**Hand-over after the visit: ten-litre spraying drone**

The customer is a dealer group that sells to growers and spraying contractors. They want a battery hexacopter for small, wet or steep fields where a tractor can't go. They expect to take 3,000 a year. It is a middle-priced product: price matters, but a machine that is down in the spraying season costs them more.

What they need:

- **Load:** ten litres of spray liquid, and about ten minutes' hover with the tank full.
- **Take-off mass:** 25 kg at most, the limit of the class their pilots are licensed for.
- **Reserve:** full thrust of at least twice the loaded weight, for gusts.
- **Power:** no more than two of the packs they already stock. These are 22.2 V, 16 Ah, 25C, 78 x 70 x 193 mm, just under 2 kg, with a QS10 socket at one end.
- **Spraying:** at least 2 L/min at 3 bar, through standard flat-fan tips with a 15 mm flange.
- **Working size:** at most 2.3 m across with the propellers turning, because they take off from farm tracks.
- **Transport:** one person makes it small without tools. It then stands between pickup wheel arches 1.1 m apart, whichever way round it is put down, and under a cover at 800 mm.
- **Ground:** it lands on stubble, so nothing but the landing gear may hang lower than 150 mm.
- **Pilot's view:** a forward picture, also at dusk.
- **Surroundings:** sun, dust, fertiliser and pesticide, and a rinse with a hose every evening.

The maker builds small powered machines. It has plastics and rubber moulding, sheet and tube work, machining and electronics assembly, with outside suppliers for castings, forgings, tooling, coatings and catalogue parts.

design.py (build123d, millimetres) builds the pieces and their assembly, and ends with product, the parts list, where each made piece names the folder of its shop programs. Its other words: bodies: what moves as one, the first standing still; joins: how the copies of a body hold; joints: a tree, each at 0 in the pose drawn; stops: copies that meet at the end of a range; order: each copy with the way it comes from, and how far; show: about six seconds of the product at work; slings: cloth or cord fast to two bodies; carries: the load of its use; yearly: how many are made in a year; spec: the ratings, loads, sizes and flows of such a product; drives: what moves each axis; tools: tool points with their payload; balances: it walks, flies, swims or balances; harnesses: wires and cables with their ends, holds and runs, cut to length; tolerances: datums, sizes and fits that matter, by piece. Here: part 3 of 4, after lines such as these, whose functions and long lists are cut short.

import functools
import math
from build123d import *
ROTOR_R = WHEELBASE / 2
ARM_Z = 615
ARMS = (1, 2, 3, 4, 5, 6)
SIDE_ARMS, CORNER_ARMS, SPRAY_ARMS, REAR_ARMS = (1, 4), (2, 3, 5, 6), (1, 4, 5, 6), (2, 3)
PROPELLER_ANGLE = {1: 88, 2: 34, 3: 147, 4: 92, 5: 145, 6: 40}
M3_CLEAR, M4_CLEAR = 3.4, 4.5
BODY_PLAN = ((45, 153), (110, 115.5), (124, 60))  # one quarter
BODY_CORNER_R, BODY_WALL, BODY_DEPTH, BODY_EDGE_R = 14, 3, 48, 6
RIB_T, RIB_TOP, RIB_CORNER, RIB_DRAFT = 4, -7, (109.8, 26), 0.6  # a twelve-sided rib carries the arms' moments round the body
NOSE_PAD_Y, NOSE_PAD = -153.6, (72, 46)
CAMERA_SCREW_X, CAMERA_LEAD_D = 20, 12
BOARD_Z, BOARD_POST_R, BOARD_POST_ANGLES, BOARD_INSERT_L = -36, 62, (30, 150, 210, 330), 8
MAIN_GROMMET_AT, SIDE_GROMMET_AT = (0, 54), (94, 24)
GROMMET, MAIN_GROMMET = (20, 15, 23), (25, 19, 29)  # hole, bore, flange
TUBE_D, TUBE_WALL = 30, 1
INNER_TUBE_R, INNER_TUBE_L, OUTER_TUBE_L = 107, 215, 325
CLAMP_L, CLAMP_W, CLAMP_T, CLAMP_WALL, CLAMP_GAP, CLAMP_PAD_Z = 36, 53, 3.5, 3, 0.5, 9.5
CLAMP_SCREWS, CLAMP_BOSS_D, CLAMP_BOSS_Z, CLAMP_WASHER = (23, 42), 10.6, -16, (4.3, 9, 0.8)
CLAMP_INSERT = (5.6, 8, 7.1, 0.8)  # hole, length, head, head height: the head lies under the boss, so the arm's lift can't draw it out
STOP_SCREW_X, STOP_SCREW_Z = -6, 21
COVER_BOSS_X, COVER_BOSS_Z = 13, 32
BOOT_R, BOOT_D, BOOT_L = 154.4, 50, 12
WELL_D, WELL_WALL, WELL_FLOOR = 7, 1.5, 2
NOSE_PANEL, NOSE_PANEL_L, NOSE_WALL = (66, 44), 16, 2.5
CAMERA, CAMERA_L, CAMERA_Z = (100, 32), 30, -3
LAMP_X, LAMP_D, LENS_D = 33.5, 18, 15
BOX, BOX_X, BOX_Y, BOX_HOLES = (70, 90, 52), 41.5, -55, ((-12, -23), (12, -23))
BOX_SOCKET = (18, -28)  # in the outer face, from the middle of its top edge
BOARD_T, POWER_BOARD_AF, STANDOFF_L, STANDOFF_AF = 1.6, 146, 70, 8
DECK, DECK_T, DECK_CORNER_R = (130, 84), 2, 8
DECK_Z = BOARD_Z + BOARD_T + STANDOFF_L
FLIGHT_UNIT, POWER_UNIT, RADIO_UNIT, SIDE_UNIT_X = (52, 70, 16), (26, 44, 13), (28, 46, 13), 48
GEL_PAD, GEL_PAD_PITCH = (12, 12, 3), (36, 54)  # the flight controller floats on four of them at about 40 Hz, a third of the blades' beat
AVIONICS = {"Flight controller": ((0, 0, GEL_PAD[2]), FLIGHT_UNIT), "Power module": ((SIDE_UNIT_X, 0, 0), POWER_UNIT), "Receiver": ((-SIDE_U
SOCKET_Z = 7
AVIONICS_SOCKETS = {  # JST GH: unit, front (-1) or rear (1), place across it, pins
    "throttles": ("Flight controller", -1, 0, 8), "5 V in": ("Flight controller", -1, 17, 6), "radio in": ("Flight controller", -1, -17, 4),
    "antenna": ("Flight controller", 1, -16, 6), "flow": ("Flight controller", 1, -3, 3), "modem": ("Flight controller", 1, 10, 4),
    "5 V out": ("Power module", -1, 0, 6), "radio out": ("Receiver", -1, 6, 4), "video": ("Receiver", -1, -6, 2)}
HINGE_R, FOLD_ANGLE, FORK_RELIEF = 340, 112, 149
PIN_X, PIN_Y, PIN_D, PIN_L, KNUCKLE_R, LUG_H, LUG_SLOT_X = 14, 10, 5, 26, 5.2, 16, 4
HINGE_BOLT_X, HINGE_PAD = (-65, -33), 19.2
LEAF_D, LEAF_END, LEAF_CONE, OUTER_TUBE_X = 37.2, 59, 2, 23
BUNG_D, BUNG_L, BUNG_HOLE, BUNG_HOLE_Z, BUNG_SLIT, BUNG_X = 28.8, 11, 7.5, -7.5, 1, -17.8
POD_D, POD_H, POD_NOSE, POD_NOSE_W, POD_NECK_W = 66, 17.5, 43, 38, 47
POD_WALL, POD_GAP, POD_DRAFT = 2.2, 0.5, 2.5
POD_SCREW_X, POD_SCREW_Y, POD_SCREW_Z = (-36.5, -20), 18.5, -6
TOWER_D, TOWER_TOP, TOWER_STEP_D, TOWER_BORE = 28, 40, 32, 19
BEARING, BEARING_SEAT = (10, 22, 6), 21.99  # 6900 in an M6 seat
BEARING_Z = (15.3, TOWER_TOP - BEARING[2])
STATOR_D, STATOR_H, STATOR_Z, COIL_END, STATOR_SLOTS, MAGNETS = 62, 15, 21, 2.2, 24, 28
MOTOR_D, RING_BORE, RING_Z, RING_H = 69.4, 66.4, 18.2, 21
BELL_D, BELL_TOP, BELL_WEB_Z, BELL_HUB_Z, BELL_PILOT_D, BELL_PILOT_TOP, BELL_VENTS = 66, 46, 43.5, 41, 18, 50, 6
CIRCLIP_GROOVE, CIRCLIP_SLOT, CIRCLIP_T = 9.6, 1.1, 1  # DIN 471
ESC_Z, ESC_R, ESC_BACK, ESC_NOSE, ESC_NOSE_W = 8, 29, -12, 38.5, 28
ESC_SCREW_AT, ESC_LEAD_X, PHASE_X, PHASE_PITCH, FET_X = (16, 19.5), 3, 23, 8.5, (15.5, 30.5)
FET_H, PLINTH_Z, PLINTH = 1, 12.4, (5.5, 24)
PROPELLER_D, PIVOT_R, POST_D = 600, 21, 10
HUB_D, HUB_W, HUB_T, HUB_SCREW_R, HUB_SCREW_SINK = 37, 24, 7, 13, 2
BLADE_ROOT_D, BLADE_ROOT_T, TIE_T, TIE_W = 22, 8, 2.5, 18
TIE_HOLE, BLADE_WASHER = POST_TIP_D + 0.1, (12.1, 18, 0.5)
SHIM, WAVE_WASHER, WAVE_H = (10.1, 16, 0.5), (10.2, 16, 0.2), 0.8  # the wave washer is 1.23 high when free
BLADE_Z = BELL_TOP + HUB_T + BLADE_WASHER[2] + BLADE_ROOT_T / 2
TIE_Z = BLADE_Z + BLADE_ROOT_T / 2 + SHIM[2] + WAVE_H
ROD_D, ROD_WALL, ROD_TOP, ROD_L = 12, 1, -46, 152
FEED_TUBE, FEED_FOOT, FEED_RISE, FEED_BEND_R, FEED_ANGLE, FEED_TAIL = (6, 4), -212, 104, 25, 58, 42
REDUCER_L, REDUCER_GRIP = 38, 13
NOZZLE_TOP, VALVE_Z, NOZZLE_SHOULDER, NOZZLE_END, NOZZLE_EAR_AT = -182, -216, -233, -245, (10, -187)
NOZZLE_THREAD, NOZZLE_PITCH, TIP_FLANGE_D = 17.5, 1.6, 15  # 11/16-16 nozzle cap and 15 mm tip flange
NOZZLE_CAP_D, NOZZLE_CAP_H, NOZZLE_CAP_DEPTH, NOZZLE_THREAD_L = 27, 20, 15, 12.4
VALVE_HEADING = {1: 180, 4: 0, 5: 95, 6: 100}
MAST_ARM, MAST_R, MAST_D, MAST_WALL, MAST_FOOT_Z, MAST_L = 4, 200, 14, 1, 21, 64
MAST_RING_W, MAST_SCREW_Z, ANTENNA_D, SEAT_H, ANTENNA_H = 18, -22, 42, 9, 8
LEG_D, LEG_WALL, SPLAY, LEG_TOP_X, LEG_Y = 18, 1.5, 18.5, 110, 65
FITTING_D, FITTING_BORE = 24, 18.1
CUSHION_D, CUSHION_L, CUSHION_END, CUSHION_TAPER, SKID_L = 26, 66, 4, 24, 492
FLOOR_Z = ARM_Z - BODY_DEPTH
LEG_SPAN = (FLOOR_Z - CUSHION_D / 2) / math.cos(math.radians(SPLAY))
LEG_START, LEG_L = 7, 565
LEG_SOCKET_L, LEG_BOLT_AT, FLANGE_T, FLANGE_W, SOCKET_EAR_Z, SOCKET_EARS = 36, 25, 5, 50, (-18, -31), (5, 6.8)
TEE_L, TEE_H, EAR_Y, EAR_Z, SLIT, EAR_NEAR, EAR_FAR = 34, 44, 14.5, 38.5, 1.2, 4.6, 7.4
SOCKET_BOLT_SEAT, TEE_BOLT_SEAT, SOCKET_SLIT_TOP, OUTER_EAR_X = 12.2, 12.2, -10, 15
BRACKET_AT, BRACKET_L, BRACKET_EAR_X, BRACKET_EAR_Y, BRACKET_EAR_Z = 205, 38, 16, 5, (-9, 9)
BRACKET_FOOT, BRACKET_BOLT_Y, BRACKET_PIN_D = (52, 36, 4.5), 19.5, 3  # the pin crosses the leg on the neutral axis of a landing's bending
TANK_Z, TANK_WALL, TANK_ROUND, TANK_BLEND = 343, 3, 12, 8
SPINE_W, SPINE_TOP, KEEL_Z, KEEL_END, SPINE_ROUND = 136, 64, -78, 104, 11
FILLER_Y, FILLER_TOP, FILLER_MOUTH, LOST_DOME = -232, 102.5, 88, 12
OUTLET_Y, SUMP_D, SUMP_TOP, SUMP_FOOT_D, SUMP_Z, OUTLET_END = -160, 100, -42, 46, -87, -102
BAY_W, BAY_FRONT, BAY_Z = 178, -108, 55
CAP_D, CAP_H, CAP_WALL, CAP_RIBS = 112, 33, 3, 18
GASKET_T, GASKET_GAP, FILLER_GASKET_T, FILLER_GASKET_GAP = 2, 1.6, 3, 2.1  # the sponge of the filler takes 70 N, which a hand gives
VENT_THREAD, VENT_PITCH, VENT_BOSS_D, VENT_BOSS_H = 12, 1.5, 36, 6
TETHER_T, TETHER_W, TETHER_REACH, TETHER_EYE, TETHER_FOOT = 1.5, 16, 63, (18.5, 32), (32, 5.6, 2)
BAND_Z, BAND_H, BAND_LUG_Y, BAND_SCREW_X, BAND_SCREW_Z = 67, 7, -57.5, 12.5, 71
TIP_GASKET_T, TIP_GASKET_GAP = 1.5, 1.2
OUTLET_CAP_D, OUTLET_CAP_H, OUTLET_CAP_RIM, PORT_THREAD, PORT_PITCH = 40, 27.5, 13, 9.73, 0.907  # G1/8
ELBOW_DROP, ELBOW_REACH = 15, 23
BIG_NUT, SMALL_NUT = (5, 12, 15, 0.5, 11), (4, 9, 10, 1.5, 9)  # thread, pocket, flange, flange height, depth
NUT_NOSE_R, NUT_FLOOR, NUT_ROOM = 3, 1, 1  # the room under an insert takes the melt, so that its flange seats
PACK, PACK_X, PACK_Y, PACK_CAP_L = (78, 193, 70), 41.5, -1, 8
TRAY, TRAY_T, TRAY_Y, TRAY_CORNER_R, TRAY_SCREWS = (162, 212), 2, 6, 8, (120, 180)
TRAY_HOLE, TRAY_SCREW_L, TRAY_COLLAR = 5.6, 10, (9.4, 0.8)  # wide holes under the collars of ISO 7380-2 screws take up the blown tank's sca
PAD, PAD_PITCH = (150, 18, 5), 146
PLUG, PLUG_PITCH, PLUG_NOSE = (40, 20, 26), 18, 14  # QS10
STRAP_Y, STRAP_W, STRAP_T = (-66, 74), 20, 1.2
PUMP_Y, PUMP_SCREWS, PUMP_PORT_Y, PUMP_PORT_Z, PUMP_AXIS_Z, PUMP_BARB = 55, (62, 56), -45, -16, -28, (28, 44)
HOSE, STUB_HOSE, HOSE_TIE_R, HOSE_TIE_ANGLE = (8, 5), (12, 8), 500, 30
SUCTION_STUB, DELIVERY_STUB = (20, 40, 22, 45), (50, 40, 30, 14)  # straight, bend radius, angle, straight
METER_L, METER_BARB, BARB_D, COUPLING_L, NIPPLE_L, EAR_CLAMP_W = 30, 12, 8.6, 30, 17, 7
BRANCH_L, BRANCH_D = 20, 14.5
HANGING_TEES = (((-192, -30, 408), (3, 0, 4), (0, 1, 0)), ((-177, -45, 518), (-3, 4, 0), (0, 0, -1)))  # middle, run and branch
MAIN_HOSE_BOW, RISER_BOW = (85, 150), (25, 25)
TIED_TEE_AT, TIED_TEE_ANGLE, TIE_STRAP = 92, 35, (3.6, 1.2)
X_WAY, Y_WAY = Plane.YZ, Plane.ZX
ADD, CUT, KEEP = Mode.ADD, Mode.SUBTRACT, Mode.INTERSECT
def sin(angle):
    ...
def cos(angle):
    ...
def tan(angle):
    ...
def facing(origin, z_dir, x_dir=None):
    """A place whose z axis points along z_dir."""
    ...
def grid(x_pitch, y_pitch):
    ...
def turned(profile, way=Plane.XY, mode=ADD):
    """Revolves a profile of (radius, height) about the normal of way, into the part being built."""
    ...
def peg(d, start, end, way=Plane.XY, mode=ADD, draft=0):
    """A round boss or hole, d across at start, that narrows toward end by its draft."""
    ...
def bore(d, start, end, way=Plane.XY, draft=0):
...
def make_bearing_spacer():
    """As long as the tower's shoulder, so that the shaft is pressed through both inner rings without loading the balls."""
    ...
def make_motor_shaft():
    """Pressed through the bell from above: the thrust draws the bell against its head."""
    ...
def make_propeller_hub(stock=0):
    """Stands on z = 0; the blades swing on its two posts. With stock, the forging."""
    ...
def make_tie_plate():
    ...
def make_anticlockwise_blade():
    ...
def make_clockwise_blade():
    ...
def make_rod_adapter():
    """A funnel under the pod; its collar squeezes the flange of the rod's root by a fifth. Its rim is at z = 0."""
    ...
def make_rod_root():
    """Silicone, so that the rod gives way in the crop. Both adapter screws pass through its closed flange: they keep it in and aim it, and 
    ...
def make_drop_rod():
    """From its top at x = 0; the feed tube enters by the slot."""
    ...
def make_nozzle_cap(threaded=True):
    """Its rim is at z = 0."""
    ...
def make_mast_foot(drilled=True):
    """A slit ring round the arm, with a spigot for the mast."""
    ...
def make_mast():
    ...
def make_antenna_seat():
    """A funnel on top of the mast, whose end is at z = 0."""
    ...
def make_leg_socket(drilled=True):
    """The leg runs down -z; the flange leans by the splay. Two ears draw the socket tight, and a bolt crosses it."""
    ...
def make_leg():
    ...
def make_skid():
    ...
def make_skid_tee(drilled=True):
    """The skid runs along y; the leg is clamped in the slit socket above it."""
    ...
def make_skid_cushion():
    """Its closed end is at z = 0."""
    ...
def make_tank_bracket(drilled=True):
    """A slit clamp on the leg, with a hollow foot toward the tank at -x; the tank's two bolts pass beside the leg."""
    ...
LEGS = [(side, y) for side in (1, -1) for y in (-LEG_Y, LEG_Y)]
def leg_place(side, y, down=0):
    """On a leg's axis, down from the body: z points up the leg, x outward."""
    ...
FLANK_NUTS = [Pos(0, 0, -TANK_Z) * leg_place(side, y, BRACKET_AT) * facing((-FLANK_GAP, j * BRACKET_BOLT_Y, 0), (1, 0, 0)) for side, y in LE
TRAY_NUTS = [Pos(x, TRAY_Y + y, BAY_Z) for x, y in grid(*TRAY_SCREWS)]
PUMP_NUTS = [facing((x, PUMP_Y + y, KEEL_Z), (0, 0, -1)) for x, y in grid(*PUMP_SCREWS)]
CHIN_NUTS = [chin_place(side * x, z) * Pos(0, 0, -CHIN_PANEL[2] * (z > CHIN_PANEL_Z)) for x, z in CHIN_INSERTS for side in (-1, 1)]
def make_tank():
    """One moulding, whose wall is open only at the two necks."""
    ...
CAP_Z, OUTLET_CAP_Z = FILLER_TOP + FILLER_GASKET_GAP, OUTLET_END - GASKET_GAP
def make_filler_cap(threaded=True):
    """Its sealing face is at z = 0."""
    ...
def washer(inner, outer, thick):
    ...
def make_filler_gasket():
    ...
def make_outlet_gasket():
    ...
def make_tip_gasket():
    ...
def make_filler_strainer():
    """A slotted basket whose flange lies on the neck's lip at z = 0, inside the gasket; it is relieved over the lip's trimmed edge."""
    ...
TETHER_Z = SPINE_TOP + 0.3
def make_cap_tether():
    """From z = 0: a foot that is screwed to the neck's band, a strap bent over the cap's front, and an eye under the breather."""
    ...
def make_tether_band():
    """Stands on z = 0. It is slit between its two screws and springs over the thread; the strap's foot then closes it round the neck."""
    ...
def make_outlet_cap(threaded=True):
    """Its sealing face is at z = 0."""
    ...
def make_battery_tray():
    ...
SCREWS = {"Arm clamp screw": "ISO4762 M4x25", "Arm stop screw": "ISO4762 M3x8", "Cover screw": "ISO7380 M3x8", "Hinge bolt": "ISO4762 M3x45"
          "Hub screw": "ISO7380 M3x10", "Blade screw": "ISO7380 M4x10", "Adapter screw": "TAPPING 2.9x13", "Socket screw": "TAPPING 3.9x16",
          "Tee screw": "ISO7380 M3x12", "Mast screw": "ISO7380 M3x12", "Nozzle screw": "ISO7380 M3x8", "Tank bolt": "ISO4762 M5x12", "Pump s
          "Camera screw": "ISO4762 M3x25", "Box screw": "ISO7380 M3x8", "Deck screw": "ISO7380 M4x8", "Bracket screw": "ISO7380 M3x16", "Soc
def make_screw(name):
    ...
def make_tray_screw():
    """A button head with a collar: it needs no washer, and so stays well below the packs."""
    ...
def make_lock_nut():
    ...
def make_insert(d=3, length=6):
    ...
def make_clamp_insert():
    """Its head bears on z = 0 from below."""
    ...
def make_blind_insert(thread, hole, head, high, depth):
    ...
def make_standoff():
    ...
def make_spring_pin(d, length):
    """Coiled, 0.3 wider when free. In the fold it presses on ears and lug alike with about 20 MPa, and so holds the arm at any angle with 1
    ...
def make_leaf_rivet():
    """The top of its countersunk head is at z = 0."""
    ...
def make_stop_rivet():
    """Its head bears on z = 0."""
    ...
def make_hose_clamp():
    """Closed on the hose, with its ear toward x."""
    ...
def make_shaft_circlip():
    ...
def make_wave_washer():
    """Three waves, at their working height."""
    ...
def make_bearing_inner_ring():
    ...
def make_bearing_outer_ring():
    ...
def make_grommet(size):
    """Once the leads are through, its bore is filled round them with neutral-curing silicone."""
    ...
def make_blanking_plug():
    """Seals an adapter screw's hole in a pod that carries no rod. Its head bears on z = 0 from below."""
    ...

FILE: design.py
# ---------------------------------------------------------------- bought units


def make_motor_stator():
    with BuildPart() as tooth:
        slab(oblong(8.5, 4.6, x=24.2), STATOR_Z - COIL_END, STATOR_Z + STATOR_H + COIL_END)
        slab(outline([(18, -1.2), (29, -1.2), (29.6, -3), (STATOR_D / 2 - 0.15, -3), (STATOR_D / 2 - 0.15, 3), (29.6, 3), (29, 1.2), (18, 1.2)]), STATOR_Z, STATOR_Z + STATOR_H)
    with BuildPart() as stator:
        turned([(TOWER_D / 2 + 0.02, STATOR_Z), (19, STATOR_Z), (19, STATOR_Z + STATOR_H), (TOWER_D / 2 + 0.02, STATOR_Z + STATOR_H)])
        with PolarLocations(0, STATOR_SLOTS):
            add(tooth.part)
    return stator.part


def make_magnet_ring():
    with BuildPart() as ring:
        turned([(RING_BORE / 2, RING_Z), (MOTOR_D / 2 - 0.5, RING_Z), (MOTOR_D / 2, RING_Z + 0.5), (MOTOR_D / 2, RING_Z + RING_H), (RING_BORE / 2, RING_Z + RING_H)])
        with PolarLocations(0, MAGNETS):
            block(STATOR_D / 2 + 0.4, RING_BORE / 2 + 0.2, -2.8, 2.8, STATOR_Z - 0.5, STATOR_Z + STATOR_H + 0.5)
    return ring.part


def make_thermal_pad():
    with BuildPart() as pad:
        slab(oblong(PLINTH[0] - 0.5, PLINTH[1] - 1), ESC_Z + BOARD_T + FET_H, PLINTH_Z)
    return pad.part


def make_gel_pad():
    with BuildPart() as pad:
        slab(oblong(*GEL_PAD[:2], 1), 0, GEL_PAD[2])
    return pad.part


def make_camera():
    """From its back at z = 0."""
    with BuildPart() as camera:
        slab(oblong(*CAMERA, CAMERA[1] / 2 - 1), 0, CAMERA_L)
        fillet(top_edges(camera), 3)
        chamfer(top_edges(camera, end=0), 2)
        with Locations((-LAMP_X, 0), (LAMP_X, 0)):
            bore(LAMP_D + 4, CAMERA_L, CAMERA_L - 1.5, draft=45)
            bore(LAMP_D, CAMERA_L, CAMERA_L - 4)
        bore(LENS_D + 5, CAMERA_L, CAMERA_L - 1.5, draft=45)
        bore(LENS_D, CAMERA_L, CAMERA_L - 4)
        with Locations((-CAMERA_SCREW_X, 0), (CAMERA_SCREW_X, 0)):
            bore(3, 0, 8)
    return camera.part


def make_window(d):
    with BuildPart() as window:
        turned([(0, CAMERA_L - 4), (d / 2, CAMERA_L - 4), (d / 2, CAMERA_L - 1.4), (d / 3, CAMERA_L - 0.5), (0, CAMERA_L - 0.2)])
    return window.part


def make_converter():
    """A finned case that hangs from z = 0."""
    with BuildPart() as case:
        slab(oblong(*BOX[:2], 3), 0, -BOX[2])
        chamfer(top_edges(case, end=0), 1)
        with GridLocations(0, 8, 1, 9):
            block(6 - BOX[0] / 2, BOX[0] / 2 - 6, -2, 2, -BOX[2], 4 - BOX[2], CUT)
        signal_socket(2, Plane((-BOX[0] / 2, *BOX_SOCKET), (0, 1, 0), (-1, 0, 0)))
        with Locations(*BOX_HOLES):
            bore(3, 0, -8)
    return case.part


def make_modem():
    """A lidded case with four feet, hanging from z = 0."""
    with BuildPart() as case:
        slab(oblong(*BOX[:2], 4), -4, 1.5 - BOX[2])
        fillet(top_edges(case, end=0), 2)
        slab(oblong(BOX[0] + 3, BOX[1] + 3, 5), 0, -6)
        with Locations(*grid(BOX[0] - 16, BOX[1] - 16)):
            peg(10, 2 - BOX[2], -BOX[2] - 1, draft=15)
        with Locations(*BOX_HOLES):
            bore(3, 0, -8)
    return case.part


def signal_socket(pins, face):
    """The pocket of a JST GH header in a face."""
    slab(oblong(1.25 * pins + 3.25, 4.3), 0, -4, face, CUT)


def make_avionics_unit(name):
    size = AVIONICS[name][1]
    with BuildPart() as unit:
        slab(oblong(*size[:2], 2.5), 0, size[2])
        chamfer(top_edges(unit), 1.2)
        with GridLocations(4, 0, int(size[0] / 6), 1):
            block(-0.8, 0.8, -size[1] / 4, size[1] / 4, size[2] - 0.8, size[2], CUT)
        for owner, end, x, pins in AVIONICS_SOCKETS.values():
            if owner == name:
                signal_socket(pins, Plane((x, end * size[1] / 2, SOCKET_Z), (1, 0, 0), (0, end, 0)))
    return unit.part


def make_antenna():
    r = ANTENNA_D / 2
    with BuildPart() as antenna:
        turned([(0, 0), (r - 0.5, 0), (r, 1), (r, ANTENNA_H - 3), (r - 2, ANTENNA_H - 1), (r - 9, ANTENNA_H), (0, ANTENNA_H)])
    return antenna.part


def pack_section(inset):
    return oblong(PACK[0] - 2 * inset, PACK[2] - 2 * inset, 10 - inset, y=PACK[2] / 2)


PLUG_FACE = Plane((0, PACK[1] / 2 - 1.5, PACK[2] / 2), (1, 0, 0), (0, 1, 0))


def plug_nose(face, mode, tight=0):
    """Keyed by its bevelled end."""
    end, half = PLUG[0] / 2 - 2.5, PLUG[1] / 2 - 2 + tight / 2
    slab(outline([(end, -half), (end, half), (4 - end, half), (-end, 4), (-end, -4), (4 - end, -half)]), 0, -PLUG_NOSE, face, mode)


def make_battery():
    with BuildPart() as cells:
        slab(pack_section(1.5), 1.5 - PACK[1] / 2, PACK[1] / 2 - 1.5, Plane.XZ)
        plug_nose(PLUG_FACE, CUT)
    return cells.part


def make_battery_plug():
    with BuildPart() as plug:
        slab(oblong(*PLUG[:2], 4), 0, PLUG[2])
        for z in (6, 10, 14):
            slab(oblong(PLUG[0] - 8, PLUG[1] + 1.2), z, z + 1.6)
        plug_nose(Plane.XY, ADD, tight=0.06)
    return plug.part


def make_battery_jacket():
    half = PACK[1] / 2 - PACK_CAP_L
    with BuildPart() as jacket:
        slab(pack_section(0), -half, half, Plane.XZ)
        slab(pack_section(1.5), -half, half, Plane.XZ, CUT)
    return jacket.part


def make_battery_bumper():
    end = PACK[1] / 2
    with BuildPart() as bumper:
        slab(pack_section(0), end - PACK_CAP_L, end, Plane.XZ)
        slab(pack_section(1.5), end - PACK_CAP_L, end - 1.5, Plane.XZ, CUT)
        slab(pack_section(6), end - PACK_CAP_L, end, Plane.XZ, CUT)
    return bumper.part


def make_battery_pad():
    with BuildPart() as pad:
        slab(oblong(*PAD[:2], 2), 0, PAD[2])
    return pad.part


def make_battery_strap():
    """A loop round both packs and the tray, whose underside is at z = 0."""
    half, high = TRAY[0] / 2, TRAY_T + PAD[2] + PACK[2]
    with BuildSketch() as inside:
        Rectangle(2 * half, high, align=(Align.CENTER, Align.MIN))
        fillet(inside.vertices().group_by(Axis.Y)[-1], 10)
    with BuildPart() as strap:
        with BuildSketch(Plane.XZ):
            add(inside.sketch)
            offset(amount=STRAP_T)
            add(inside.sketch, mode=CUT)
        extrude(amount=STRAP_W / 2, both=True)
        slab(oblong(7, 34, 3, x=-half - 4, y=high - 28), -STRAP_W / 2 - 3, STRAP_W / 2 + 3, Plane.XZ)  # buckle
    return strap.part


def pump_rotor_profile(play):
    return [(0, -48 - play), (7 + 3 * play, -48 - play), (7 + 3 * play, -36 + play), (3 + play / 10, -36 + play), (3 + play / 10, 5 - play), (17 + play, 5 - play), (17 + play, 42 + play), (3 + play / 10, 42 + play), (3 + play / 10, 58), (0, 58)]


def make_pump():
    """Hangs from its feet at z = 0, head forward."""
    with BuildPart() as pump:
        slab(oblong(50, 46, 9, y=-42), -2, -49)
        fillet(top_edges(pump, end=0), 3)
        slab(oblong(30, 14, 6.5, y=-34), -48, -52, draft=10)
        with Locations((-9, -52), (9, -52)):
            peg(13, -48, -52, draft=10)
        with Locations((-19, -25), (19, -25), (-19, -46), (19, -46), (0, -59.5)):
            peg(5, -47, -51)
        slab(oblong(76, 72, 7), 0, -4)
        block(-10, 10, -22, 34, -8, -3)
        with Locations((0, 0, PUMP_AXIS_Z)):
            turned([(0, -22), (23, -22), (23, 54), (19, 58), (0, 58)], Y_WAY)
            turned(pump_rotor_profile(0.4), Y_WAY, CUT)
        with Locations((0, PUMP_PORT_Y, PUMP_PORT_Z)):
            peg(14, -PUMP_BARB[0], PUMP_BARB[0], X_WAY)
            turned([(0, -PUMP_BARB[1]), (3.7, -PUMP_BARB[1]), (BARB_D / 2, 2 - PUMP_BARB[1]), (BARB_D / 2, PUMP_BARB[1] - 2), (3.7, PUMP_BARB[1]), (0, PUMP_BARB[1])], X_WAY)
            bore(5.5, -PUMP_BARB[1], PUMP_BARB[1], X_WAY)
        with Locations(*grid(*PUMP_SCREWS)):
            bore(M4_CLEAR, 0, -4)
    return pump.part


def make_pump_rotor():
    with BuildPart() as rotor:
        turned([(0, -48), (3, -48), *pump_rotor_profile(0)[4:]], Y_WAY)
        with Locations((0.8, 0, 0)):
            peg(14, -48, -36, Y_WAY)  # the eccentric
    return rotor.part


def hose_end(straight, radius, angle, tail):
    """The far end of a short hose that starts up z and bends toward x."""
    return Pos(radius, 0, straight) * Rot(0, angle, 0) * Pos(-radius, 0, tail)


def make_short_hose(size, straight, radius, angle, tail):
    knee = (radius * (1 - cos(angle)), straight + radius * sin(angle))
    with BuildPart() as hose:
        with BuildLine(Plane.XZ) as line:
            Line((0, 0), (0, straight))
            RadiusArc((0, straight), knee, radius)
            PolarLine(knee, tail, 90 - angle)
        with BuildSketch():
            Circle(size[0] / 2)
            Circle(size[1] / 2, mode=CUT)
        sweep(path=line.wire())
    return hose.part


def make_hose(first, second, bow):
    """Pushed into two ports, and running on out of each for about its bow."""
    def along(port, z):
        return (port * Pos(0, 0, z)).position

    with BuildPart() as hose:
        with BuildLine() as line:
            Line(along(first, -REDUCER_GRIP), along(first, 0))
            Bezier(along(first, 0), along(first, bow[0]), along(second, bow[1]), along(second, 0))
            Line(along(second, 0), along(second, -REDUCER_GRIP))
        with BuildSketch(Plane(first * Pos(0, 0, -REDUCER_GRIP))):
            Circle(HOSE[0] / 2)
            Circle(HOSE[1] / 2, mode=CUT)
        sweep(path=line.wire())
    return hose.part

def make_flow_meter():
    with BuildPart() as meter:
        turned([(0, -METER_BARB), (3.7, -METER_BARB), (BARB_D / 2, 2 - METER_BARB), (BARB_D / 2, 0), (7, 0), (7, METER_L), (4, METER_L), (4, METER_L + METER_BARB), (0, METER_L + METER_BARB)])
        with Locations((0, 0, METER_L / 2)):
            peg(26, -17, 17, X_WAY)
            peg(30, 6, 10, X_WAY)
        bore(5, -METER_BARB, METER_L + METER_BARB)
    return meter.part


def make_push_in(first, second, length):
    """A straight push-in connector between tubes of two sizes."""
    a, b = first / 2 + 2.6, second / 2 + 3.2
    with BuildPart() as fitting:
        turned([(first / 2, 0), (a - 0.6, 0), (a - 0.6, 1.5), (a - 1.4, 1.5), (a - 1.4, 2.5), (a, 3), (a, length / 2 - 3), (b, length / 2 + 1), (b, length - 3), (b - 1.8, length - 2.5), (b - 1.8, length - 1.5), (b - 0.8, length - 1.5),
                (b - 0.8, length), (second / 2, length), (second / 2, length - REDUCER_GRIP), (2.2, length - REDUCER_GRIP), (2.2, REDUCER_GRIP), (first / 2, REDUCER_GRIP)])
    return fitting.part


def make_hose_tee():
    """A push-in tee: its run lies along z, and its branch points to x."""
    r = BRANCH_D / 2
    ports = (Plane.XY, Plane.YX, X_WAY)
    with BuildPart() as tee:
        for port in ports:
            turned([(0, 0), (r - 2, 0), (r - 2, 5), (r, 7.5), (r, BRANCH_L - 3), (r - 1.8, BRANCH_L - 2.5), (r - 1.8, BRANCH_L - 1.5), (r - 0.8, BRANCH_L - 1.5), (r - 0.8, BRANCH_L), (0, BRANCH_L)], port)
        for port in ports:
            turned([(0, 0), (HOSE[1] / 2, 0), (HOSE[1] / 2, BRANCH_L - REDUCER_GRIP), (HOSE[0] / 2, BRANCH_L - REDUCER_GRIP), (HOSE[0] / 2, BRANCH_L), (0, BRANCH_L)], port, CUT)
    return tee.part


def make_tee_tie():
    """Drawn round a leg on the z axis and the tee beside it."""
    apart = (LEG_D + BRANCH_D) / 2
    lean = math.degrees(math.acos((LEG_D - BRANCH_D) / 2 / apart))
    with BuildSketch() as bundle:
        Circle(LEG_D / 2)
        with Locations((apart, 0)):
            Circle(BRANCH_D / 2)
        Polygon(*[(x + d / 2 * cos(lean), side * d / 2 * sin(lean)) for x, d, side in ((0, LEG_D, -1), (apart, BRANCH_D, -1), (apart, BRANCH_D, 1), (0, LEG_D, 1))], align=None)
    with BuildPart() as tie:
        slab(Face(bundle.sketch.face().outer_wire().offset_2d(TIE_STRAP[1])), -TIE_STRAP[0] / 2, TIE_STRAP[0] / 2)
        slab(oblong(4.6, 6.4, 1, x=-LEG_D / 2 - 2.6), -3.1, 3.1)
        slab(bundle.sketch, -4, 4, mode=CUT)
    return tie.part


def make_outlet_elbow():
    """Its hexagon seats on z = 0, and it hangs below."""
    with BuildPart() as elbow:
        with BuildSketch():
            RegularPolygon(6.5, 6, major_radius=False)
        extrude(amount=-5)
        peg(PORT_THREAD, 0, 6)
        peg(12, -5, -ELBOW_DROP - 6.5)
        fillet(top_edges(elbow, end=0), 4)
        with Locations((0, 0, -ELBOW_DROP)):
            turned([(0, 0), (5, 0), (5, 5), (6.8, 8), (6.8, ELBOW_REACH - 2.5), (5.8, ELBOW_REACH - 2.5), (5.8, ELBOW_REACH), (0, ELBOW_REACH)], X_WAY)
            bore(HOSE[0], 9, ELBOW_REACH, X_WAY)
            bore(5.2, 0, 10, X_WAY)
        bore(5.6, 6, -ELBOW_DROP - 3)
    return elbow.part


def make_suction_nipple():
    """A barb for the pump's soft hose below z = 0, and above it a push-in socket for the tube from the tank."""
    r = HOSE[0] / 2 + 2.6
    with BuildPart() as nipple:
        turned([(2.7, -METER_BARB), (3.7, -METER_BARB), (BARB_D / 2, 2 - METER_BARB), (BARB_D / 2, 0), (r - 0.6, 0), (r, 1), (r, NIPPLE_L - 3), (r - 1.4, NIPPLE_L - 2.5), (r - 1.4, NIPPLE_L - 1.5),
                (r - 0.6, NIPPLE_L - 1.5), (r - 0.6, NIPPLE_L), (HOSE[0] / 2, NIPPLE_L), (HOSE[0] / 2, NIPPLE_L - REDUCER_GRIP), (2.7, NIPPLE_L - REDUCER_GRIP)])
    return nipple.part


def make_breather():
    """Screws into the filler cap; the tether's eye turns on its shoulder."""
    with BuildPart() as breather:
        turned([(2, -8), (VENT_THREAD / 2, -8), (VENT_THREAD / 2, 0), (9, 0), (9, TETHER_T + 0.3), (14, TETHER_T + 0.3), (14, TETHER_T + 2), (11, TETHER_T + 3.2), (0, TETHER_T + 3.5), (0, 2), (2, 2)])
    return breather.part


def make_nozzle_body():
    """Clamps on the rod; a toothed collet and an O-ring in its push-in inlet hold and seal the feed tube. Its diaphragm check valve stands out along x."""
    foot, inlet = ROD_TOP - ROD_L, FEED_TUBE[0] / 2
    with BuildPart() as nozzle:
        turned([(0, NOZZLE_TOP), (8, NOZZLE_TOP), (8, foot - 3), (7.2, foot - 4), (7.2, NOZZLE_SHOULDER + 5), (10, NOZZLE_SHOULDER + 4), (10, NOZZLE_SHOULDER), (NOZZLE_THREAD / 2, NOZZLE_SHOULDER), (NOZZLE_THREAD / 2, NOZZLE_END), (0, NOZZLE_END)])
        with Locations((0, 0, VALVE_Z)):
            turned([(0, 0), (6, 0), (12, 8), (14, 10), (14, 19), (11, 24), (7, 32), (4, 35), (0, 35)], X_WAY)
        with Locations((NOZZLE_EAR_AT[0], 0, NOZZLE_EAR_AT[1])):
            peg(8, -4.5, 4.5, Y_WAY)
            bore(M3_CLEAR, 0, 4.5, Y_WAY)
            bore(3, 0, -4.5, Y_WAY)
        block(0, 20, -0.6, 0.6, foot + 3, NOZZLE_TOP, CUT)
        bore(ROD_D, NOZZLE_TOP, foot)
        turned([(0, foot), (inlet + 0.4, foot), (inlet, foot - 1), (inlet, foot - 3), (inlet - 0.25, foot - 5), (inlet, foot - 5), (inlet, foot - 8), (inlet - 0.2, foot - 8.6), (inlet - 0.2, foot - 9.4), (inlet, foot - 10),
                (inlet, FEED_FOOT), (0, FEED_FOOT)], mode=CUT)
        bore(FEED_TUBE[1], FEED_FOOT, NOZZLE_END)
        bore(11, NOZZLE_END, NOZZLE_END + 17)
    return nozzle.part


def make_tip_strainer():
    with BuildPart() as strainer:
        turned([(3.5, -0.8), (TIP_FLANGE_D / 2, -0.8), (TIP_FLANGE_D / 2, 0), (4.6, 0), (4.6, 14), (0, 14), (0, 13), (3.5, 13)])
        with PolarLocations(4, 4):
            block(-2, 2, -1.5, 1.5, 2, 12, CUT)
    return strainer.part


def make_spray_tip():
    """Its flange bears on z = 0; the slot spreads the jet into a fan."""
    with BuildPart() as tip:
        turned([(2.5, 2), (TIP_FLANGE_D / 2, 2), (TIP_FLANGE_D / 2, 0), (5, 0), (5, -6), (3, -8), (0.6, -8), (0.6, -5.5), (2.5, -4)])
        slab(outline([(0, -5.8), (1, -8.1), (-1, -8.1)]), -6, 6, X_WAY, CUT)
    return tip.part


# ---------------------------------------------------------------- places

BODY = Pos(0, 0, ARM_Z)
TANK = Pos(0, 0, TANK_Z)
UPSIDE_DOWN, Z_TO_X, Z_TO_Y, X_DOWN = Rot(180, 0, 0), Rot(0, 90, 0), Rot(-90, 0, 0), Rot(0, 90, 0)
ARM = {arm: BODY * Rot(0, 0, arm_angle(arm)) for arm in ARMS}
CLAMP = {arm: BODY * clamp_place(arm) for arm in ARMS}
CLAMP_BOLTS = [CLAMP[arm] * Pos(x, y) for arm in ARMS for x, y in grid(*CLAMP_SCREWS)]
HINGE = {arm: ARM[arm] * Pos(HINGE_R, 0, 0) for arm in ARMS}
POD = {arm: ARM[arm] * Pos(ROTOR_R, 0, 0) for arm in ARMS}
ROTOR = {arm: POD[arm] * Rot(0, 0, PROPELLER_ANGLE[arm] - arm_angle(arm)) for arm in ARMS}
PIVOT = {(arm, end): ROTOR[arm] * Rot(0, 0, 180 * end) * Pos(PIVOT_R, 0, 0) for arm in ARMS for end in (0, 1)}
HINGE_BOLTS = [HINGE[arm] * Pos(x, 0, 0) * Rot(90 if arm in (1, 2, 6) else -90, 0, 0) for arm in ARMS for x in HINGE_BOLT_X]  # heads toward the nose
FEED = {arm: POD[arm] * Pos(0, 0, FEED_FOOT) * Rot(0, 0, 180) for arm in SPRAY_ARMS}
FEED_SHAPE = (FEED_RISE, FEED_BEND_R, FEED_ANGLE, FEED_TAIL)
REDUCER = {arm: FEED[arm] * hose_end(*FEED_SHAPE) * Pos(0, 0, -REDUCER_GRIP) for arm in SPRAY_ARMS}
NOZZLE = {arm: POD[arm] * Rot(0, 0, VALVE_HEADING[arm] - arm_angle(arm)) for arm in SPRAY_ARMS}
TIP_Z = NOZZLE_END - 0.8 - TIP_GASKET_GAP - 2
MAST = ARM[MAST_ARM] * Pos(MAST_R, 0, 0)
MAST_TOP = MAST * Pos(0, 0, MAST_FOOT_Z + MAST_L)
NOSE = BODY * facing((0, NOSE_PAD_Y, 0), (0, -1, 0), (1, 0, 0))
CAMERA_BACK = NOSE * Pos(0, CAMERA_Z, NOSE_PANEL_L)
TEES = [leg_place(side, y, LEG_SPAN) for side, y in LEGS]
BRACKETS = [leg_place(side, y, BRACKET_AT) for side, y in LEGS]
CAP = TANK * Pos(0, FILLER_Y, CAP_Z)
OUTLET = TANK * Pos(0, OUTLET_Y, OUTLET_CAP_Z)
ELBOW = OUTLET * Pos(0, 0, OUTLET_CAP_RIM - OUTLET_CAP_H)
TRAY_FOOT = TANK * Pos(0, 0, BAY_Z + SMALL_NUT[3])
PACKS = [TRAY_FOOT * Pos(side * PACK_X, PACK_Y, TRAY_T + PAD[2]) for side in (-1, 1)]
PLUGS = [pack * PLUG_FACE.location for pack in PACKS]
PUMP = TANK * Pos(0, PUMP_Y, KEEL_Z - SMALL_NUT[3])
SUCTION, DELIVERY = (PUMP * facing((side * PUMP_BARB[0], PUMP_PORT_Y, PUMP_PORT_Z), (side, 0, 0), (0, 0, -1)) for side in (1, -1))
NIPPLE, METER = SUCTION * hose_end(*SUCTION_STUB), DELIVERY * hose_end(*DELIVERY_STUB)
HOSE_CLAMPS = [barb * end for barb, shape in ((SUCTION, SUCTION_STUB), (DELIVERY, DELIVERY_STUB)) for end in (Pos(0, 0, 2), hose_end(*shape) * Pos(0, 0, -2 - EAR_CLAMP_W))]
COUPLING = METER * Pos(0, 0, METER_L)
TEE_TIE = leg_place(*LEGS[0], TIED_TEE_AT) * Rot(0, 0, TIED_TEE_ANGLE)
BRANCHES = [*(facing(*place) for place in HANGING_TEES), TEE_TIE * Pos((LEG_D + BRANCH_D) / 2, 0) * Rot(0, 0, -20)]
DECK_TOP = BODY * Pos(0, 0, DECK_Z + DECK_T)

SCREW_PLACES = {
    "Arm clamp screw": [place * Pos(0, 0, CLAMP_PAD_Z + CLAMP_WASHER[2]) for place in CLAMP_BOLTS],
    "Arm stop screw": [CLAMP[arm] * Pos(STOP_SCREW_X, 0, STOP_SCREW_Z) for arm in ARMS],
    "Cover screw": [BODY * place * Pos(0, 0, COVER_BOSS_Z + WELL_FLOOR) for place in COVER_SCREWS],
    "Hinge bolt": [place * Pos(0, 0, HINGE_PAD) for place in HINGE_BOLTS],
    "Pod screw": [POD[arm] * Pos(x, y, POD_SCREW_Z) * UPSIDE_DOWN for arm in ARMS for x, y in POD_SCREWS],
    "Controller screw": [POD[arm] * Pos(x, y, ESC_Z) * UPSIDE_DOWN for arm in ARMS for x, y in ESC_SCREWS],
    "Hub screw": [ROTOR[arm] * Pos(x, y, BELL_TOP + HUB_T - HUB_SCREW_SINK) for arm in ARMS for x, y in HUB_SCREWS],
    "Blade screw": [place * Pos(0, 0, TIE_Z + TIE_T) for place in PIVOT.values()],
    "Adapter screw": [POD[arm] * Pos(x, y, POD_WALL - POD_H) for arm in SPRAY_ARMS for x, y in ADAPTER_SCREWS],
    "Socket screw": [Pos(x, y, FLOOR_Z - FLANGE_T) * UPSIDE_DOWN for x, y in SOCKET_SCREWS],
    "Leg bolt": [leg_place(side, y, LEG_BOLT_AT) * Rot(-90 * side * y / LEG_Y, 0, 0) * Pos(0, 0, SOCKET_BOLT_SEAT) for side, y in LEGS],
    "Skid bolt": [tee * Z_TO_X * Pos(0, 0, TEE_BOLT_SEAT) for tee in TEES],
    "Tee screw": [tee * Pos(EAR_NEAR, y, EAR_Z) * Z_TO_X for tee in TEES for y in (-EAR_Y, EAR_Y)],
    "Mast screw": [MAST * Pos(0, EAR_NEAR, MAST_SCREW_Z) * Z_TO_Y],
    "Nozzle screw": [NOZZLE[arm] * Pos(NOZZLE_EAR_AT[0], 4.5, NOZZLE_EAR_AT[1]) * Z_TO_Y for arm in SPRAY_ARMS],
    "Tank bolt": [TANK * place * Pos(0, 0, BIG_NUT[3] + BRACKET_FOOT[2]) for place in FLANK_NUTS],
    "Bracket screw": [bracket * Pos(BRACKET_EAR_X, BRACKET_EAR_Y, z) * Z_TO_Y for bracket in BRACKETS for z in BRACKET_EAR_Z],
    "Socket clamp screw": [leg_place(side, y) * Pos(OUTER_EAR_X, SOCKET_EARS[0] + z * tan(RIB_DRAFT), z) * Z_TO_Y for side, y in LEGS for z in SOCKET_EAR_Z],
    "Tether screw": [TANK * facing((x, FILLER_Y + BAND_LUG_Y - TETHER_T, BAND_SCREW_Z), (0, -1, 0)) for x in (-BAND_SCREW_X, BAND_SCREW_X)],
    "Tray screw": [TANK * place * Pos(0, 0, SMALL_NUT[3] + TRAY_T) for place in TRAY_NUTS],
    "Pump screw": [TANK * place * Pos(0, 0, SMALL_NUT[3] + 4) for place in PUMP_NUTS],
    "Camera screw": [BODY * Pos(x, BODY_WALL + 0.2 - BODY_PLAN[0][1], CAMERA_Z) * Z_TO_Y for x in (-CAMERA_SCREW_X, CAMERA_SCREW_X)],
    "Box screw": [Pos(x, y, FLOOR_Z + BODY_WALL) for x, y in BOX_SCREWS],
    "Deck screw": [DECK_TOP * Pos(x, y) for x, y in BOARD_POSTS],
}
NUT_PLACES = {nut: [place * Pos(0, 0, -2 * seat) * UPSIDE_DOWN for place in SCREW_PLACES[bolt]]
              for nut, bolt, seat in (("Hinge nut", "Hinge bolt", HINGE_PAD), ("Leg nut", "Leg bolt", SOCKET_BOLT_SEAT), ("Skid nut", "Skid bolt", TEE_BOLT_SEAT),
                                      ("Bracket nut", "Bracket screw", BRACKET_EAR_Y))}


def tee_mouth(tee, name):
    return BRANCHES[tee - 1] * {"top": Location(), "foot": UPSIDE_DOWN, "branch": Z_TO_X}[name] * Pos(0, 0, BRANCH_L)


def copies(piece, places, shift=Location()):
    return [place * shift * piece for place in (places.values() if isinstance(places, dict) else places)]


def screws(name):
    return copies(make_screw(SCREWS[name]), SCREW_PLACES[name])


if __name__ == "__main__":
    assembly = Compound(children=[
        BODY * make_body(),  # Body-1
        BODY * make_canopy(),  # Canopy-1
        BODY * make_canopy_seal(),  # Canopy seal-1
        *copies(make_side_cowl(), [ARM[arm] for arm in SIDE_ARMS]),  # Side cowl
        *copies(make_arm_clamp(), CLAMP),  # Arm clamp
        *copies(make_insert(), CLAMP, Pos(COVER_BOSS_X, 0, COVER_BOSS_Z)),  # Cover insert
        *copies(make_arm_boot(), [ARM[arm] for arm in CORNER_ARMS], Pos(BOOT_R, 0, 0) * Z_TO_X),  # Arm boot
        *copies(make_clamp_insert(), CLAMP_BOLTS, Pos(0, 0, CLAMP_BOSS_Z)),  # Clamp insert
        *copies(washer(*CLAMP_WASHER), CLAMP_BOLTS, Pos(0, 0, CLAMP_PAD_Z)),  # Clamp washer
        *copies(make_grommet(GROMMET), [Pos(x, y, FLOOR_Z) for x, y in GROMMETS]),  # Grommet
        Pos(*MAIN_GROMMET_AT, FLOOR_Z) * make_grommet(MAIN_GROMMET),  # Main grommet-1
        NOSE * make_nose_panel(),  # Nose panel-1
        CAMERA_BACK * make_camera(),  # Camera-1
        CAMERA_BACK * make_window(LENS_D),  # Camera lens-1
        *copies(make_window(LAMP_D), [CAMERA_BACK * Pos(x, 0) for x in (-LAMP_X, LAMP_X)]),  # Camera lamp
        Pos(-BOX_X, BOX_Y, FLOOR_Z) * make_converter(),  # Converter-1
        Pos(BOX_X, BOX_Y, FLOOR_Z) * make_modem(),  # Modem-1
        *copies(make_insert(4, BOARD_INSERT_L), [BODY * Pos(x, y, BOARD_Z) for x, y in BOARD_POSTS]),  # Board insert
        BODY * Pos(0, 0, BOARD_Z) * make_power_board(),  # Power board-1
        *copies(make_standoff(), [BODY * Pos(x, y, BOARD_Z + BOARD_T) for x, y in BOARD_POSTS]),  # Standoff
        BODY * Pos(0, 0, DECK_Z) * make_avionics_deck(),  # Avionics deck-1
        *copies(make_gel_pad(), [DECK_TOP * Pos(x, y) for x, y in grid(*GEL_PAD_PITCH)]),  # Gel pad
        DECK_TOP * Pos(0, 0, GEL_PAD[2]) * make_avionics_unit("Flight controller"),  # Flight controller-1
        DECK_TOP * Pos(SIDE_UNIT_X, 0) * make_avionics_unit("Power module"),  # Power module-1
        DECK_TOP * Pos(-SIDE_UNIT_X, 0) * make_avionics_unit("Receiver"),  # Receiver-1
        MAST * make_mast_foot(),  # Mast foot-1
        MAST_TOP * X_DOWN * make_mast(),  # Mast-1
        MAST_TOP * make_antenna_seat(),  # Antenna seat-1
        MAST_TOP * Pos(0, 0, SEAT_H) * make_antenna(),  # Antenna-1
        *copies(make_inner_tube(), ARM, Pos(INNER_TUBE_R, 0, 0)),  # Inner tube
        *copies(make_hinge_fork(), HINGE),  # Hinge fork
        *copies(make_spring_pin(PIN_D, PIN_L), HINGE, Pos(PIN_X, PIN_Y)),  # Hinge pin
        *copies(make_hinge_leaf(), HINGE),  # Hinge leaf
        *copies(make_lock_sleeve(), HINGE, Z_TO_X),  # Lock sleeve
        *copies(make_outer_tube(), HINGE, Pos(OUTER_TUBE_X, 0, 0)),  # Outer tube
        *copies(make_leaf_rivet(), [HINGE[arm] * place for arm in ARMS for place in LEAF_RIVETS]),  # Leaf rivet
        *copies(make_stop_rivet(), HINGE, facing((RIVET_X, -TUBE_D / 2, 0), (0, -1, 0))),  # Stop rivet
        *copies(make_lead_bung(), POD, Pos(BUNG_X, 0) * Z_TO_X),  # Lead bung
        *copies(make_pod_base(), POD),  # Pod base
        *copies(make_pod_cover(), POD),  # Pod cover
        *copies(make_blanking_plug(), [POD[arm] * Pos(x, y, -POD_H) for arm in REAR_ARMS for x, y in ADAPTER_SCREWS]),  # Blanking plug
        *copies(make_pod_gasket(), POD, Pos(0, 0, -POD_GAP)),  # Pod gasket
        *copies(make_phase_grommet(), POD, Pos(PHASE_X, 0, POD_H)),  # Phase grommet
        *copies(make_lamp_lens(), POD),  # Lamp lens
        *copies(make_speed_controller(), POD, Pos(0, 0, ESC_Z)),  # Speed controller
        *copies(make_thermal_pad(), [POD[arm] * Pos(x, 0) for arm in ARMS for x in FET_X]),  # Thermal pad
        *copies(make_motor_stator(), POD),  # Motor stator
        *copies(make_bearing_outer_ring(), [POD[arm] * Pos(0, 0, z) for arm in ARMS for z in BEARING_Z]),  # Bearing outer ring
        *copies(make_bearing_inner_ring(), [POD[arm] * Pos(0, 0, z) for arm in ARMS for z in BEARING_Z]),  # Bearing inner ring
        *copies(make_bearing_spacer(), POD, Pos(0, 0, BEARING_Z[0] + BEARING[2])),  # Bearing spacer
        *copies(make_motor_shaft(), ROTOR),  # Motor shaft
        *copies(make_shaft_circlip(), ROTOR, Pos(0, 0, BEARING_Z[0] - CIRCLIP_T)),  # Shaft circlip
        *copies(make_magnet_ring(), ROTOR),  # Magnet ring
        *copies(make_motor_bell(), ROTOR),  # Motor bell
        *copies(make_propeller_hub(), ROTOR, Pos(0, 0, BELL_TOP)),  # Propeller hub
        *copies(make_tie_plate(), ROTOR, Pos(0, 0, TIE_Z)),  # Tie plate
        *copies(washer(*BLADE_WASHER), PIVOT, Pos(0, 0, BELL_TOP + HUB_T)),  # Blade washer
        *copies(washer(*SHIM), PIVOT, Pos(0, 0, BLADE_Z + BLADE_ROOT_T / 2)),  # Blade shim
        *copies(make_wave_washer(), PIVOT, Pos(0, 0, TIE_Z - WAVE_H)),  # Blade spring washer
        *copies(make_anticlockwise_blade(), [PIVOT[key] for key in PIVOT if key[0] % 2], Pos(0, 0, BLADE_Z)),  # Anticlockwise blade
        *copies(make_clockwise_blade(), [PIVOT[key] for key in PIVOT if not key[0] % 2], Pos(0, 0, BLADE_Z)),  # Clockwise blade
        *copies(make_rod_adapter(), [POD[arm] for arm in SPRAY_ARMS], Pos(0, 0, -POD_H)),  # Rod adapter
        *copies(make_rod_root(), [POD[arm] for arm in SPRAY_ARMS]),  # Rod root
        *copies(make_drop_rod(), FEED, Pos(0, 0, ROD_TOP - FEED_FOOT) * X_DOWN),  # Drop rod
        *copies(make_short_hose(FEED_TUBE, *FEED_SHAPE), FEED),  # Feed tube
        *copies(make_push_in(FEED_TUBE[0], HOSE[0], REDUCER_L), REDUCER),  # Hose connector
        *copies(make_nozzle_body(), NOZZLE),  # Nozzle body
        *copies(make_tip_strainer(), NOZZLE, Pos(0, 0, NOZZLE_END)),  # Tip strainer
        *copies(make_tip_gasket(), NOZZLE, Pos(0, 0, TIP_Z + 2)),  # Tip gasket
        *copies(make_spray_tip(), [Pos(POD[arm].position) for arm in SPRAY_ARMS], Pos(0, 0, TIP_Z)),  # Spray tip
        *copies(make_nozzle_cap(), NOZZLE, Pos(0, 0, TIP_Z + NOZZLE_CAP_DEPTH)),  # Nozzle cap
        *copies(make_leg_socket(), [leg_place(side, y) for side, y in LEGS]),  # Leg socket
        *copies(make_leg(), [leg_place(side, y, LEG_START) for side, y in LEGS], X_DOWN),  # Leg
        *copies(make_tank_bracket(), BRACKETS),  # Tank bracket
        *copies(make_spring_pin(BRACKET_PIN_D, FITTING_D), BRACKETS, Z_TO_Y),  # Bracket pin
        *copies(make_skid_tee(), TEES),  # Skid tee
        *copies(make_skid(), [leg_place(side, 0, LEG_SPAN) for side in (1, -1)], facing((0, -SKID_L / 2, 0), (1, 0, 0), (0, 1, 0))),  # Skid
        *copies(make_skid_cushion(), [facing(leg_place(side, end * (SKID_L / 2 + CUSHION_END), LEG_SPAN).position, (0, -end, 0)) for side in (1, -1) for end in (-1, 1)]),  # Skid cushion
        TANK * make_tank(),  # Tank-1
        *copies(make_blind_insert(*BIG_NUT), [TANK * place for place in FLANK_NUTS]),  # Flank insert
        *copies(make_blind_insert(*SMALL_NUT), [TANK * place for place in TRAY_NUTS + PUMP_NUTS + CHIN_NUTS]),  # Tank insert
        TANK * Pos(0, FILLER_Y, BAND_Z) * make_tether_band(),  # Tether band-1
        TANK * Pos(0, FILLER_Y, FILLER_TOP) * make_filler_strainer(),  # Filler strainer-1
        TANK * Pos(0, FILLER_Y, TETHER_Z) * make_cap_tether(),  # Cap tether-1
        CAP * make_filler_cap(),  # Filler cap-1
        CAP * Pos(0, 0, -FILLER_GASKET_T) * make_filler_gasket(),  # Filler gasket-1
        CAP * Pos(0, 0, CAP_WALL + VENT_BOSS_H) * make_breather(),  # Breather-1
        OUTLET * make_outlet_cap(),  # Outlet cap-1

        OUTLET * make_outlet_gasket(),  # Outlet gasket-1
        ELBOW * make_outlet_elbow(),  # Outlet elbow-1
        PUMP * make_pump(),  # Pump-1
        PUMP * Pos(0, 0, PUMP_AXIS_Z) * make_pump_rotor(),  # Pump rotor-1
        SUCTION * make_short_hose(STUB_HOSE, *SUCTION_STUB),  # Suction hose-1
        DELIVERY * make_short_hose(STUB_HOSE, *DELIVERY_STUB),  # Delivery hose-1
        *copies(make_hose_clamp(), HOSE_CLAMPS),  # Hose clamp
        NIPPLE * make_suction_nipple(),  # Suction nipple-1
        METER * make_flow_meter(),  # Flow meter-1
        COUPLING * make_push_in(HOSE[0], HOSE[0], COUPLING_L),  # Meter coupling-1
        Pos() * make_hose(COUPLING * Pos(0, 0, COUPLING_L), tee_mouth(1, "foot"), MAIN_HOSE_BOW),  # Main hose-1
        Pos() * make_hose(tee_mouth(1, "top"), tee_mouth(2, "branch"), RISER_BOW),  # Riser hose-1
        *copies(make_hose_tee(), BRANCHES),  # Hose tee
        TEE_TIE * Pos(0, 0, -12) * make_tee_tie(),  # Tee tie-1
        TRAY_FOOT * Pos(0, TRAY_Y) * make_battery_tray(),  # Battery tray-1
        *copies(make_battery_pad(), [TRAY_FOOT * Pos(0, TRAY_Y + y, TRAY_T) for y in (-PAD_PITCH / 2, PAD_PITCH / 2)]),  # Battery pad
        *copies(make_battery_strap(), [TRAY_FOOT * Pos(0, y) for y in STRAP_Y]),  # Battery strap
        *copies(make_battery(), PACKS),  # Battery
        *copies(make_battery_plug(), PLUGS),  # Battery plug
        *copies(make_battery_jacket(), PACKS),  # Battery jacket
        *copies(make_battery_bumper(), [pack * Rot(0, 0, turn) for pack in PACKS for turn in (0, 180)]),  # Battery bumper
        *screws("Arm clamp screw"),  # Arm clamp screw
        *screws("Arm stop screw"),  # Arm stop screw
        *screws("Cover screw"),  # Cover screw
        *screws("Hinge bolt"),  # Hinge bolt
        *screws("Pod screw"),  # Pod screw
        *screws("Controller screw"),  # Controller screw
        *screws("Hub screw"),  # Hub screw
        *screws("Blade screw"),  # Blade screw
        *screws("Adapter screw"),  # Adapter screw
        *screws("Socket screw"),  # Socket screw
        *screws("Leg bolt"),  # Leg bolt
        *screws("Skid bolt"),  # Skid bolt
        *screws("Tee screw"),  # Tee screw
        *screws("Mast screw"),  # Mast screw
        *screws("Nozzle screw"),  # Nozzle screw
        *screws("Tank bolt"),  # Tank bolt
        *copies(make_tray_screw(), SCREW_PLACES["Tray screw"]),  # Tray screw
        *screws("Pump screw"),  # Pump screw
        *screws("Camera screw"),  # Camera screw
        *screws("Box screw"),  # Box screw
        *screws("Deck screw"),  # Deck screw
        *screws("Bracket screw"),  # Bracket screw
        *screws("Socket clamp screw"),  # Socket clamp screw
        *screws("Tether screw"),  # Tether screw
        *copies(make_lock_nut(), NUT_PLACES["Bracket nut"]),  # Bracket nut
        *copies(make_lock_nut(), NUT_PLACES["Hinge nut"]),  # Hinge nut
        *copies(make_lock_nut(), NUT_PLACES["Leg nut"]),  # Leg nut
        *copies(make_lock_nut(), NUT_PLACES["Skid nut"]),  # Skid nut
    ])


# ---------------------------------------------------------------- pieces, joins and joints


def spot(place, x=0, y=0, z=0):
    """A point of a place, in the product's frame."""
    return [round(v, 3) for v in (place * Pos(x, y, z)).position]


def way(place, x=0, y=0, z=0):
    """A direction of a place, in the product's frame."""
    return [round(v, 6) for v in ((place * Pos(x, y, z)).position - place.position).normalized()]


def share(name, index, each=1):
    """The copies of a piece that belong to the index-th arm, rod or leg."""
    return [f"{name}-{(index - 1) * each + k + 1}" for k in range(each)]


def every(name, count):
    return share(name, 1, count)


def thread(male, d, pitch, start, end):
    return {"male": male, "d": d, "pitch": pitch, "from": list(start), "to": list(end)}


def bought(name, material, finish, grams, **more):
    return {"bought": name, "material": material, "finish": finish, "grams": grams, **more}


NYLON, TUBING, CASTING, RUBBER = ("PA6-GF30", "#16181d plastic"), ("aluminium 6061-T6", "black anodised"), ("aluminium A380", "#16181d paint"), ("rubber EPDM", "black rubber")
MADE = {
    **dict.fromkeys(("Body", "Side cowl", "Arm clamp", "Nose panel", "Mast foot", "Antenna seat", "Hinge fork", "Hinge leaf", "Lock sleeve", "Rod adapter", "Leg socket", "Tank bracket", "Skid tee"), NYLON),
    **dict.fromkeys(("Inner tube", "Outer tube", "Mast", "Drop rod", "Leg", "Skid"), TUBING),
    **dict.fromkeys(("Pod base", "Pod cover", "Motor bell"), CASTING),
    **dict.fromkeys(("Arm boot", "Lead bung", "Skid cushion", "Outlet gasket", "Tip gasket"), RUBBER),
    **dict.fromkeys(("Canopy seal", "Filler gasket", "Pod gasket"), ("foam", "black rubber")),  # closed-cell EPDM sponge
    **dict.fromkeys(("Rod root", "Phase grommet"), ("silicone", "black rubber")),
    **dict.fromkeys(("Anticlockwise blade", "Clockwise blade"), ("PA6-GF30", "#2b2d30 plastic")),
    **dict.fromkeys(("Filler cap", "Outlet cap", "Cap tether", "Tether band"), ("PP", "#16181d plastic")),
    **dict.fromkeys(("Tie plate", "Battery tray"), ("aluminium 5052-H32", "black anodised")),
    **dict.fromkeys(("Power board", "Speed controller"), ("FR4", "green plastic")),
    "Tank": ("HDPE", "#d6d4d8 plastic"), "Canopy": ("ASA", "#e9ebf5 plastic"), "Filler strainer": ("PP", "white plastic"), "Lamp lens": ("PC", "clear"),
    "Propeller hub": ("aluminium 7075-T6", "black anodised"), "Bearing spacer": ("aluminium 6061-T6", "aluminium"),
    "Nozzle cap": ("PP", "#0b6e50 plastic"), "Avionics deck": ("phenolic laminate", "black plastic"), "Motor shaft": ("stainless steel 303", "stainless steel"),
}
MOTOR = "frameless outrunner motor 6215, 180 KV, 44 V, 24 slots, 28 magnets"
CAMERA_UNIT = "FPV camera with two LED lamps, 12 V 6 W, IP67"
PACK_UNIT = "lithium polymer battery 6S 22.2 V 16 Ah 25C with protection board, thermistor and QS10 socket"
PUMP_UNIT = "brushless motor 44 V 60 W with driver and diaphragm pump head, 5 L/min, 3.5 bar"
SELF_LOCKED = ("Tether screw", "Bracket screw", "Adapter screw", "Socket screw", "Hinge bolt", "Leg bolt", "Skid bolt")  # they form their own thread, or have a lock nut
# Screws in and under the ASA canopy, and in the ABS cases, are bought with a fused polyamide patch and fitted dry: a locking adhesive would crack these plastics.
NYLON_PATCHED = ("Cover screw", "Arm clamp screw", "Arm stop screw", "Deck screw", "Camera screw", "Box screw")
PATCH = {**dict.fromkeys(SCREWS, " with thread-locking patch"), **dict.fromkeys(NYLON_PATCHED, " with nylon patch DIN 267-28"), **dict.fromkeys(SELF_LOCKED, "")}
PIECES = {
    **{name: {"folder": name.lower().replace(" ", "_"), "material": material, "finish": finish} for name, (material, finish) in MADE.items()},
    **{name: {"bought": size + PATCH[name], "material": "stainless steel 304", "finish": "stainless steel"} for name, size in SCREWS.items()},
    **{name: {"bought": "ISO10511 M3", "material": "stainless steel 304", "finish": "stainless steel"} for name in NUT_PLACES},
    "Cover insert": {"bought": "INSERT M3x6"}, "Board insert": {"bought": "INSERT M4x8"},
    "Clamp washer": {"bought": "ISO7089 M4", "material": "stainless steel 304", "finish": "stainless steel"},
    "Tray screw": bought(f"flanged button head socket screw M4x{TRAY_SCREW_L} (ISO 7380-2) with thread-locking patch", "stainless steel 304", "stainless steel", 1.6,
                         threads=[thread(True, 4, 0.7, (0, 0, 0), (0, 0, -TRAY_SCREW_L))]),
    "Clamp insert": bought("headed heat-set insert M4 x 8, knurled, brass", "brass", "brass", 1.1, threads=[thread(False, 4, 0.7, (0, 0, CLAMP_INSERT[1]), (0, 0, -CLAMP_INSERT[3]))]),
    "Bracket pin": bought("coiled spring pin ISO 8750 3 x 24, stainless", "stainless steel 304", "blackened steel", 0.8),
    "Hinge pin": bought("coiled spring pin ISO 8750 5 x 26, stainless", "stainless steel 304", "stainless steel", 2.5),
    "Leaf rivet": bought("countersunk blind rivet ISO 15978 4 x 8, aluminium", "aluminium", "aluminium", 0.5),
    "Stop rivet": bought("blind rivet ISO 15977 4 x 6, aluminium, black", "aluminium", "black anodised", 0.5),
    "Hose clamp": bought("stepless ear clamp 13.3, band 7 x 0.6, stainless", "stainless steel 304", "stainless steel", 1.6),
    **{name: bought(f"shim ring {size} x 0.5, stainless, DIN 988", "stainless steel 304", "stainless steel", 0.5) for name, size in (("Blade washer", "12 x 18"), ("Blade shim", "10 x 16"))},
    "Blade spring washer": bought("wave spring washer 10 x 16 x 0.2, for 10 mm shaft, 30 N", "spring steel", "bright steel", 0.19, flexible=True),
    "Bearing outer ring": {"bought": "BEARING 6900"}, "Bearing inner ring": {"bought": "BEARING 6900"},
    "Shaft circlip": bought("shaft circlip DIN 471 10 x 1, groove 9.6 x 1.1", "spring steel", "blackened spring steel", 0.43, flexible=True),
    "Grommet": bought("rubber grommet for a 20 mm hole, bore 15, flange 23, 3 mm panel", "rubber", "black rubber", 2.2),
    "Main grommet": bought("rubber grommet for a 25 mm hole, bore 19, flange 29, 3 mm panel", "rubber", "black rubber", 3.4),
    "Blanking plug": bought("EPDM blanking plug for a 3.2 mm hole, head 7, 2 mm panel", "rubber EPDM", "black rubber", 0.1),
    "Standoff": bought("male-female hexagon standoff M4 x 70 + 8, 8 across flats, aluminium", "aluminium", "aluminium", 10.5,
                       threads=[thread(True, 4, 0.7, (0, 0, 0), (0, 0, -8)), thread(False, 4, 0.7, (0, 0, STANDOFF_L), (0, 0, STANDOFF_L - 9))]),
    **{name: bought(f"blind flanged heat-set insert M{d}, {hole} x {depth - NUT_ROOM}, barbed and knurled, stainless", "stainless steel 304", "stainless steel", grams, threads=[thread(False, d, pitch, (0, 0, high), (0, 0, NUT_ROOM + NUT_FLOOR - depth))])
       for name, (d, hole, _, high, depth), pitch, grams in (("Flank insert", BIG_NUT, 0.8, 8), ("Tank insert", SMALL_NUT, 0.7, 4))},
    "Motor stator": bought(MOTOR, "copper", "copper", 235), "Magnet ring": bought(MOTOR, "steel", "#16181d paint", 92),
    "Thermal pad": bought("thermal gap pad 2 mm, 5 W/mK", "silicone", "grey rubber", 0.6), "Gel pad": bought("self-adhesive silicone gel damping pad 12 x 12 x 3", "silicone", "blue rubber", 0.5),
    "Camera": bought(CAMERA_UNIT, "ABS", "#16181d plastic", 70, threads=[thread(False, 3, 0.5, (x, 0, 0), (x, 0, 8)) for x in (-CAMERA_SCREW_X, CAMERA_SCREW_X)]),
    "Camera lens": bought(CAMERA_UNIT, "glass", "#2a3340 plastic", 2), "Camera lamp": bought(CAMERA_UNIT, "PC", "#d8d8d0 plastic", 1),
    **{name: bought(title, material, finish, grams, threads=[thread(False, 3, 0.5, (x, y, 0), (x, y, -8)) for x, y in BOX_HOLES])
       for name, title, material, finish, grams in (("Converter", "sealed DC-DC converter 30-60 V to 12 V 5 A", "aluminium", "#121726 paint", 170), ("Modem", "telemetry modem 5 V 2 W in a sealed case", "ABS", "#007a48 plastic", 110))},
    "Flight controller": bought("flight controller 5 V 3 W with gyroscopes, accelerometers and barometer", "aluminium", "grey paint", 90),
    "Power module": bought("power module 11-65 V to 5 V 3 A with voltage sensing", "aluminium", "dark grey paint", 35),
    "Receiver": bought("2.4 GHz control and video radio 5 V 2 W with built-in aerials", "ABS", "black plastic", 25),
    "Antenna": bought("GNSS antenna with receiver and compass, 5 V", "ABS", "#d8d8d8 plastic", 25),
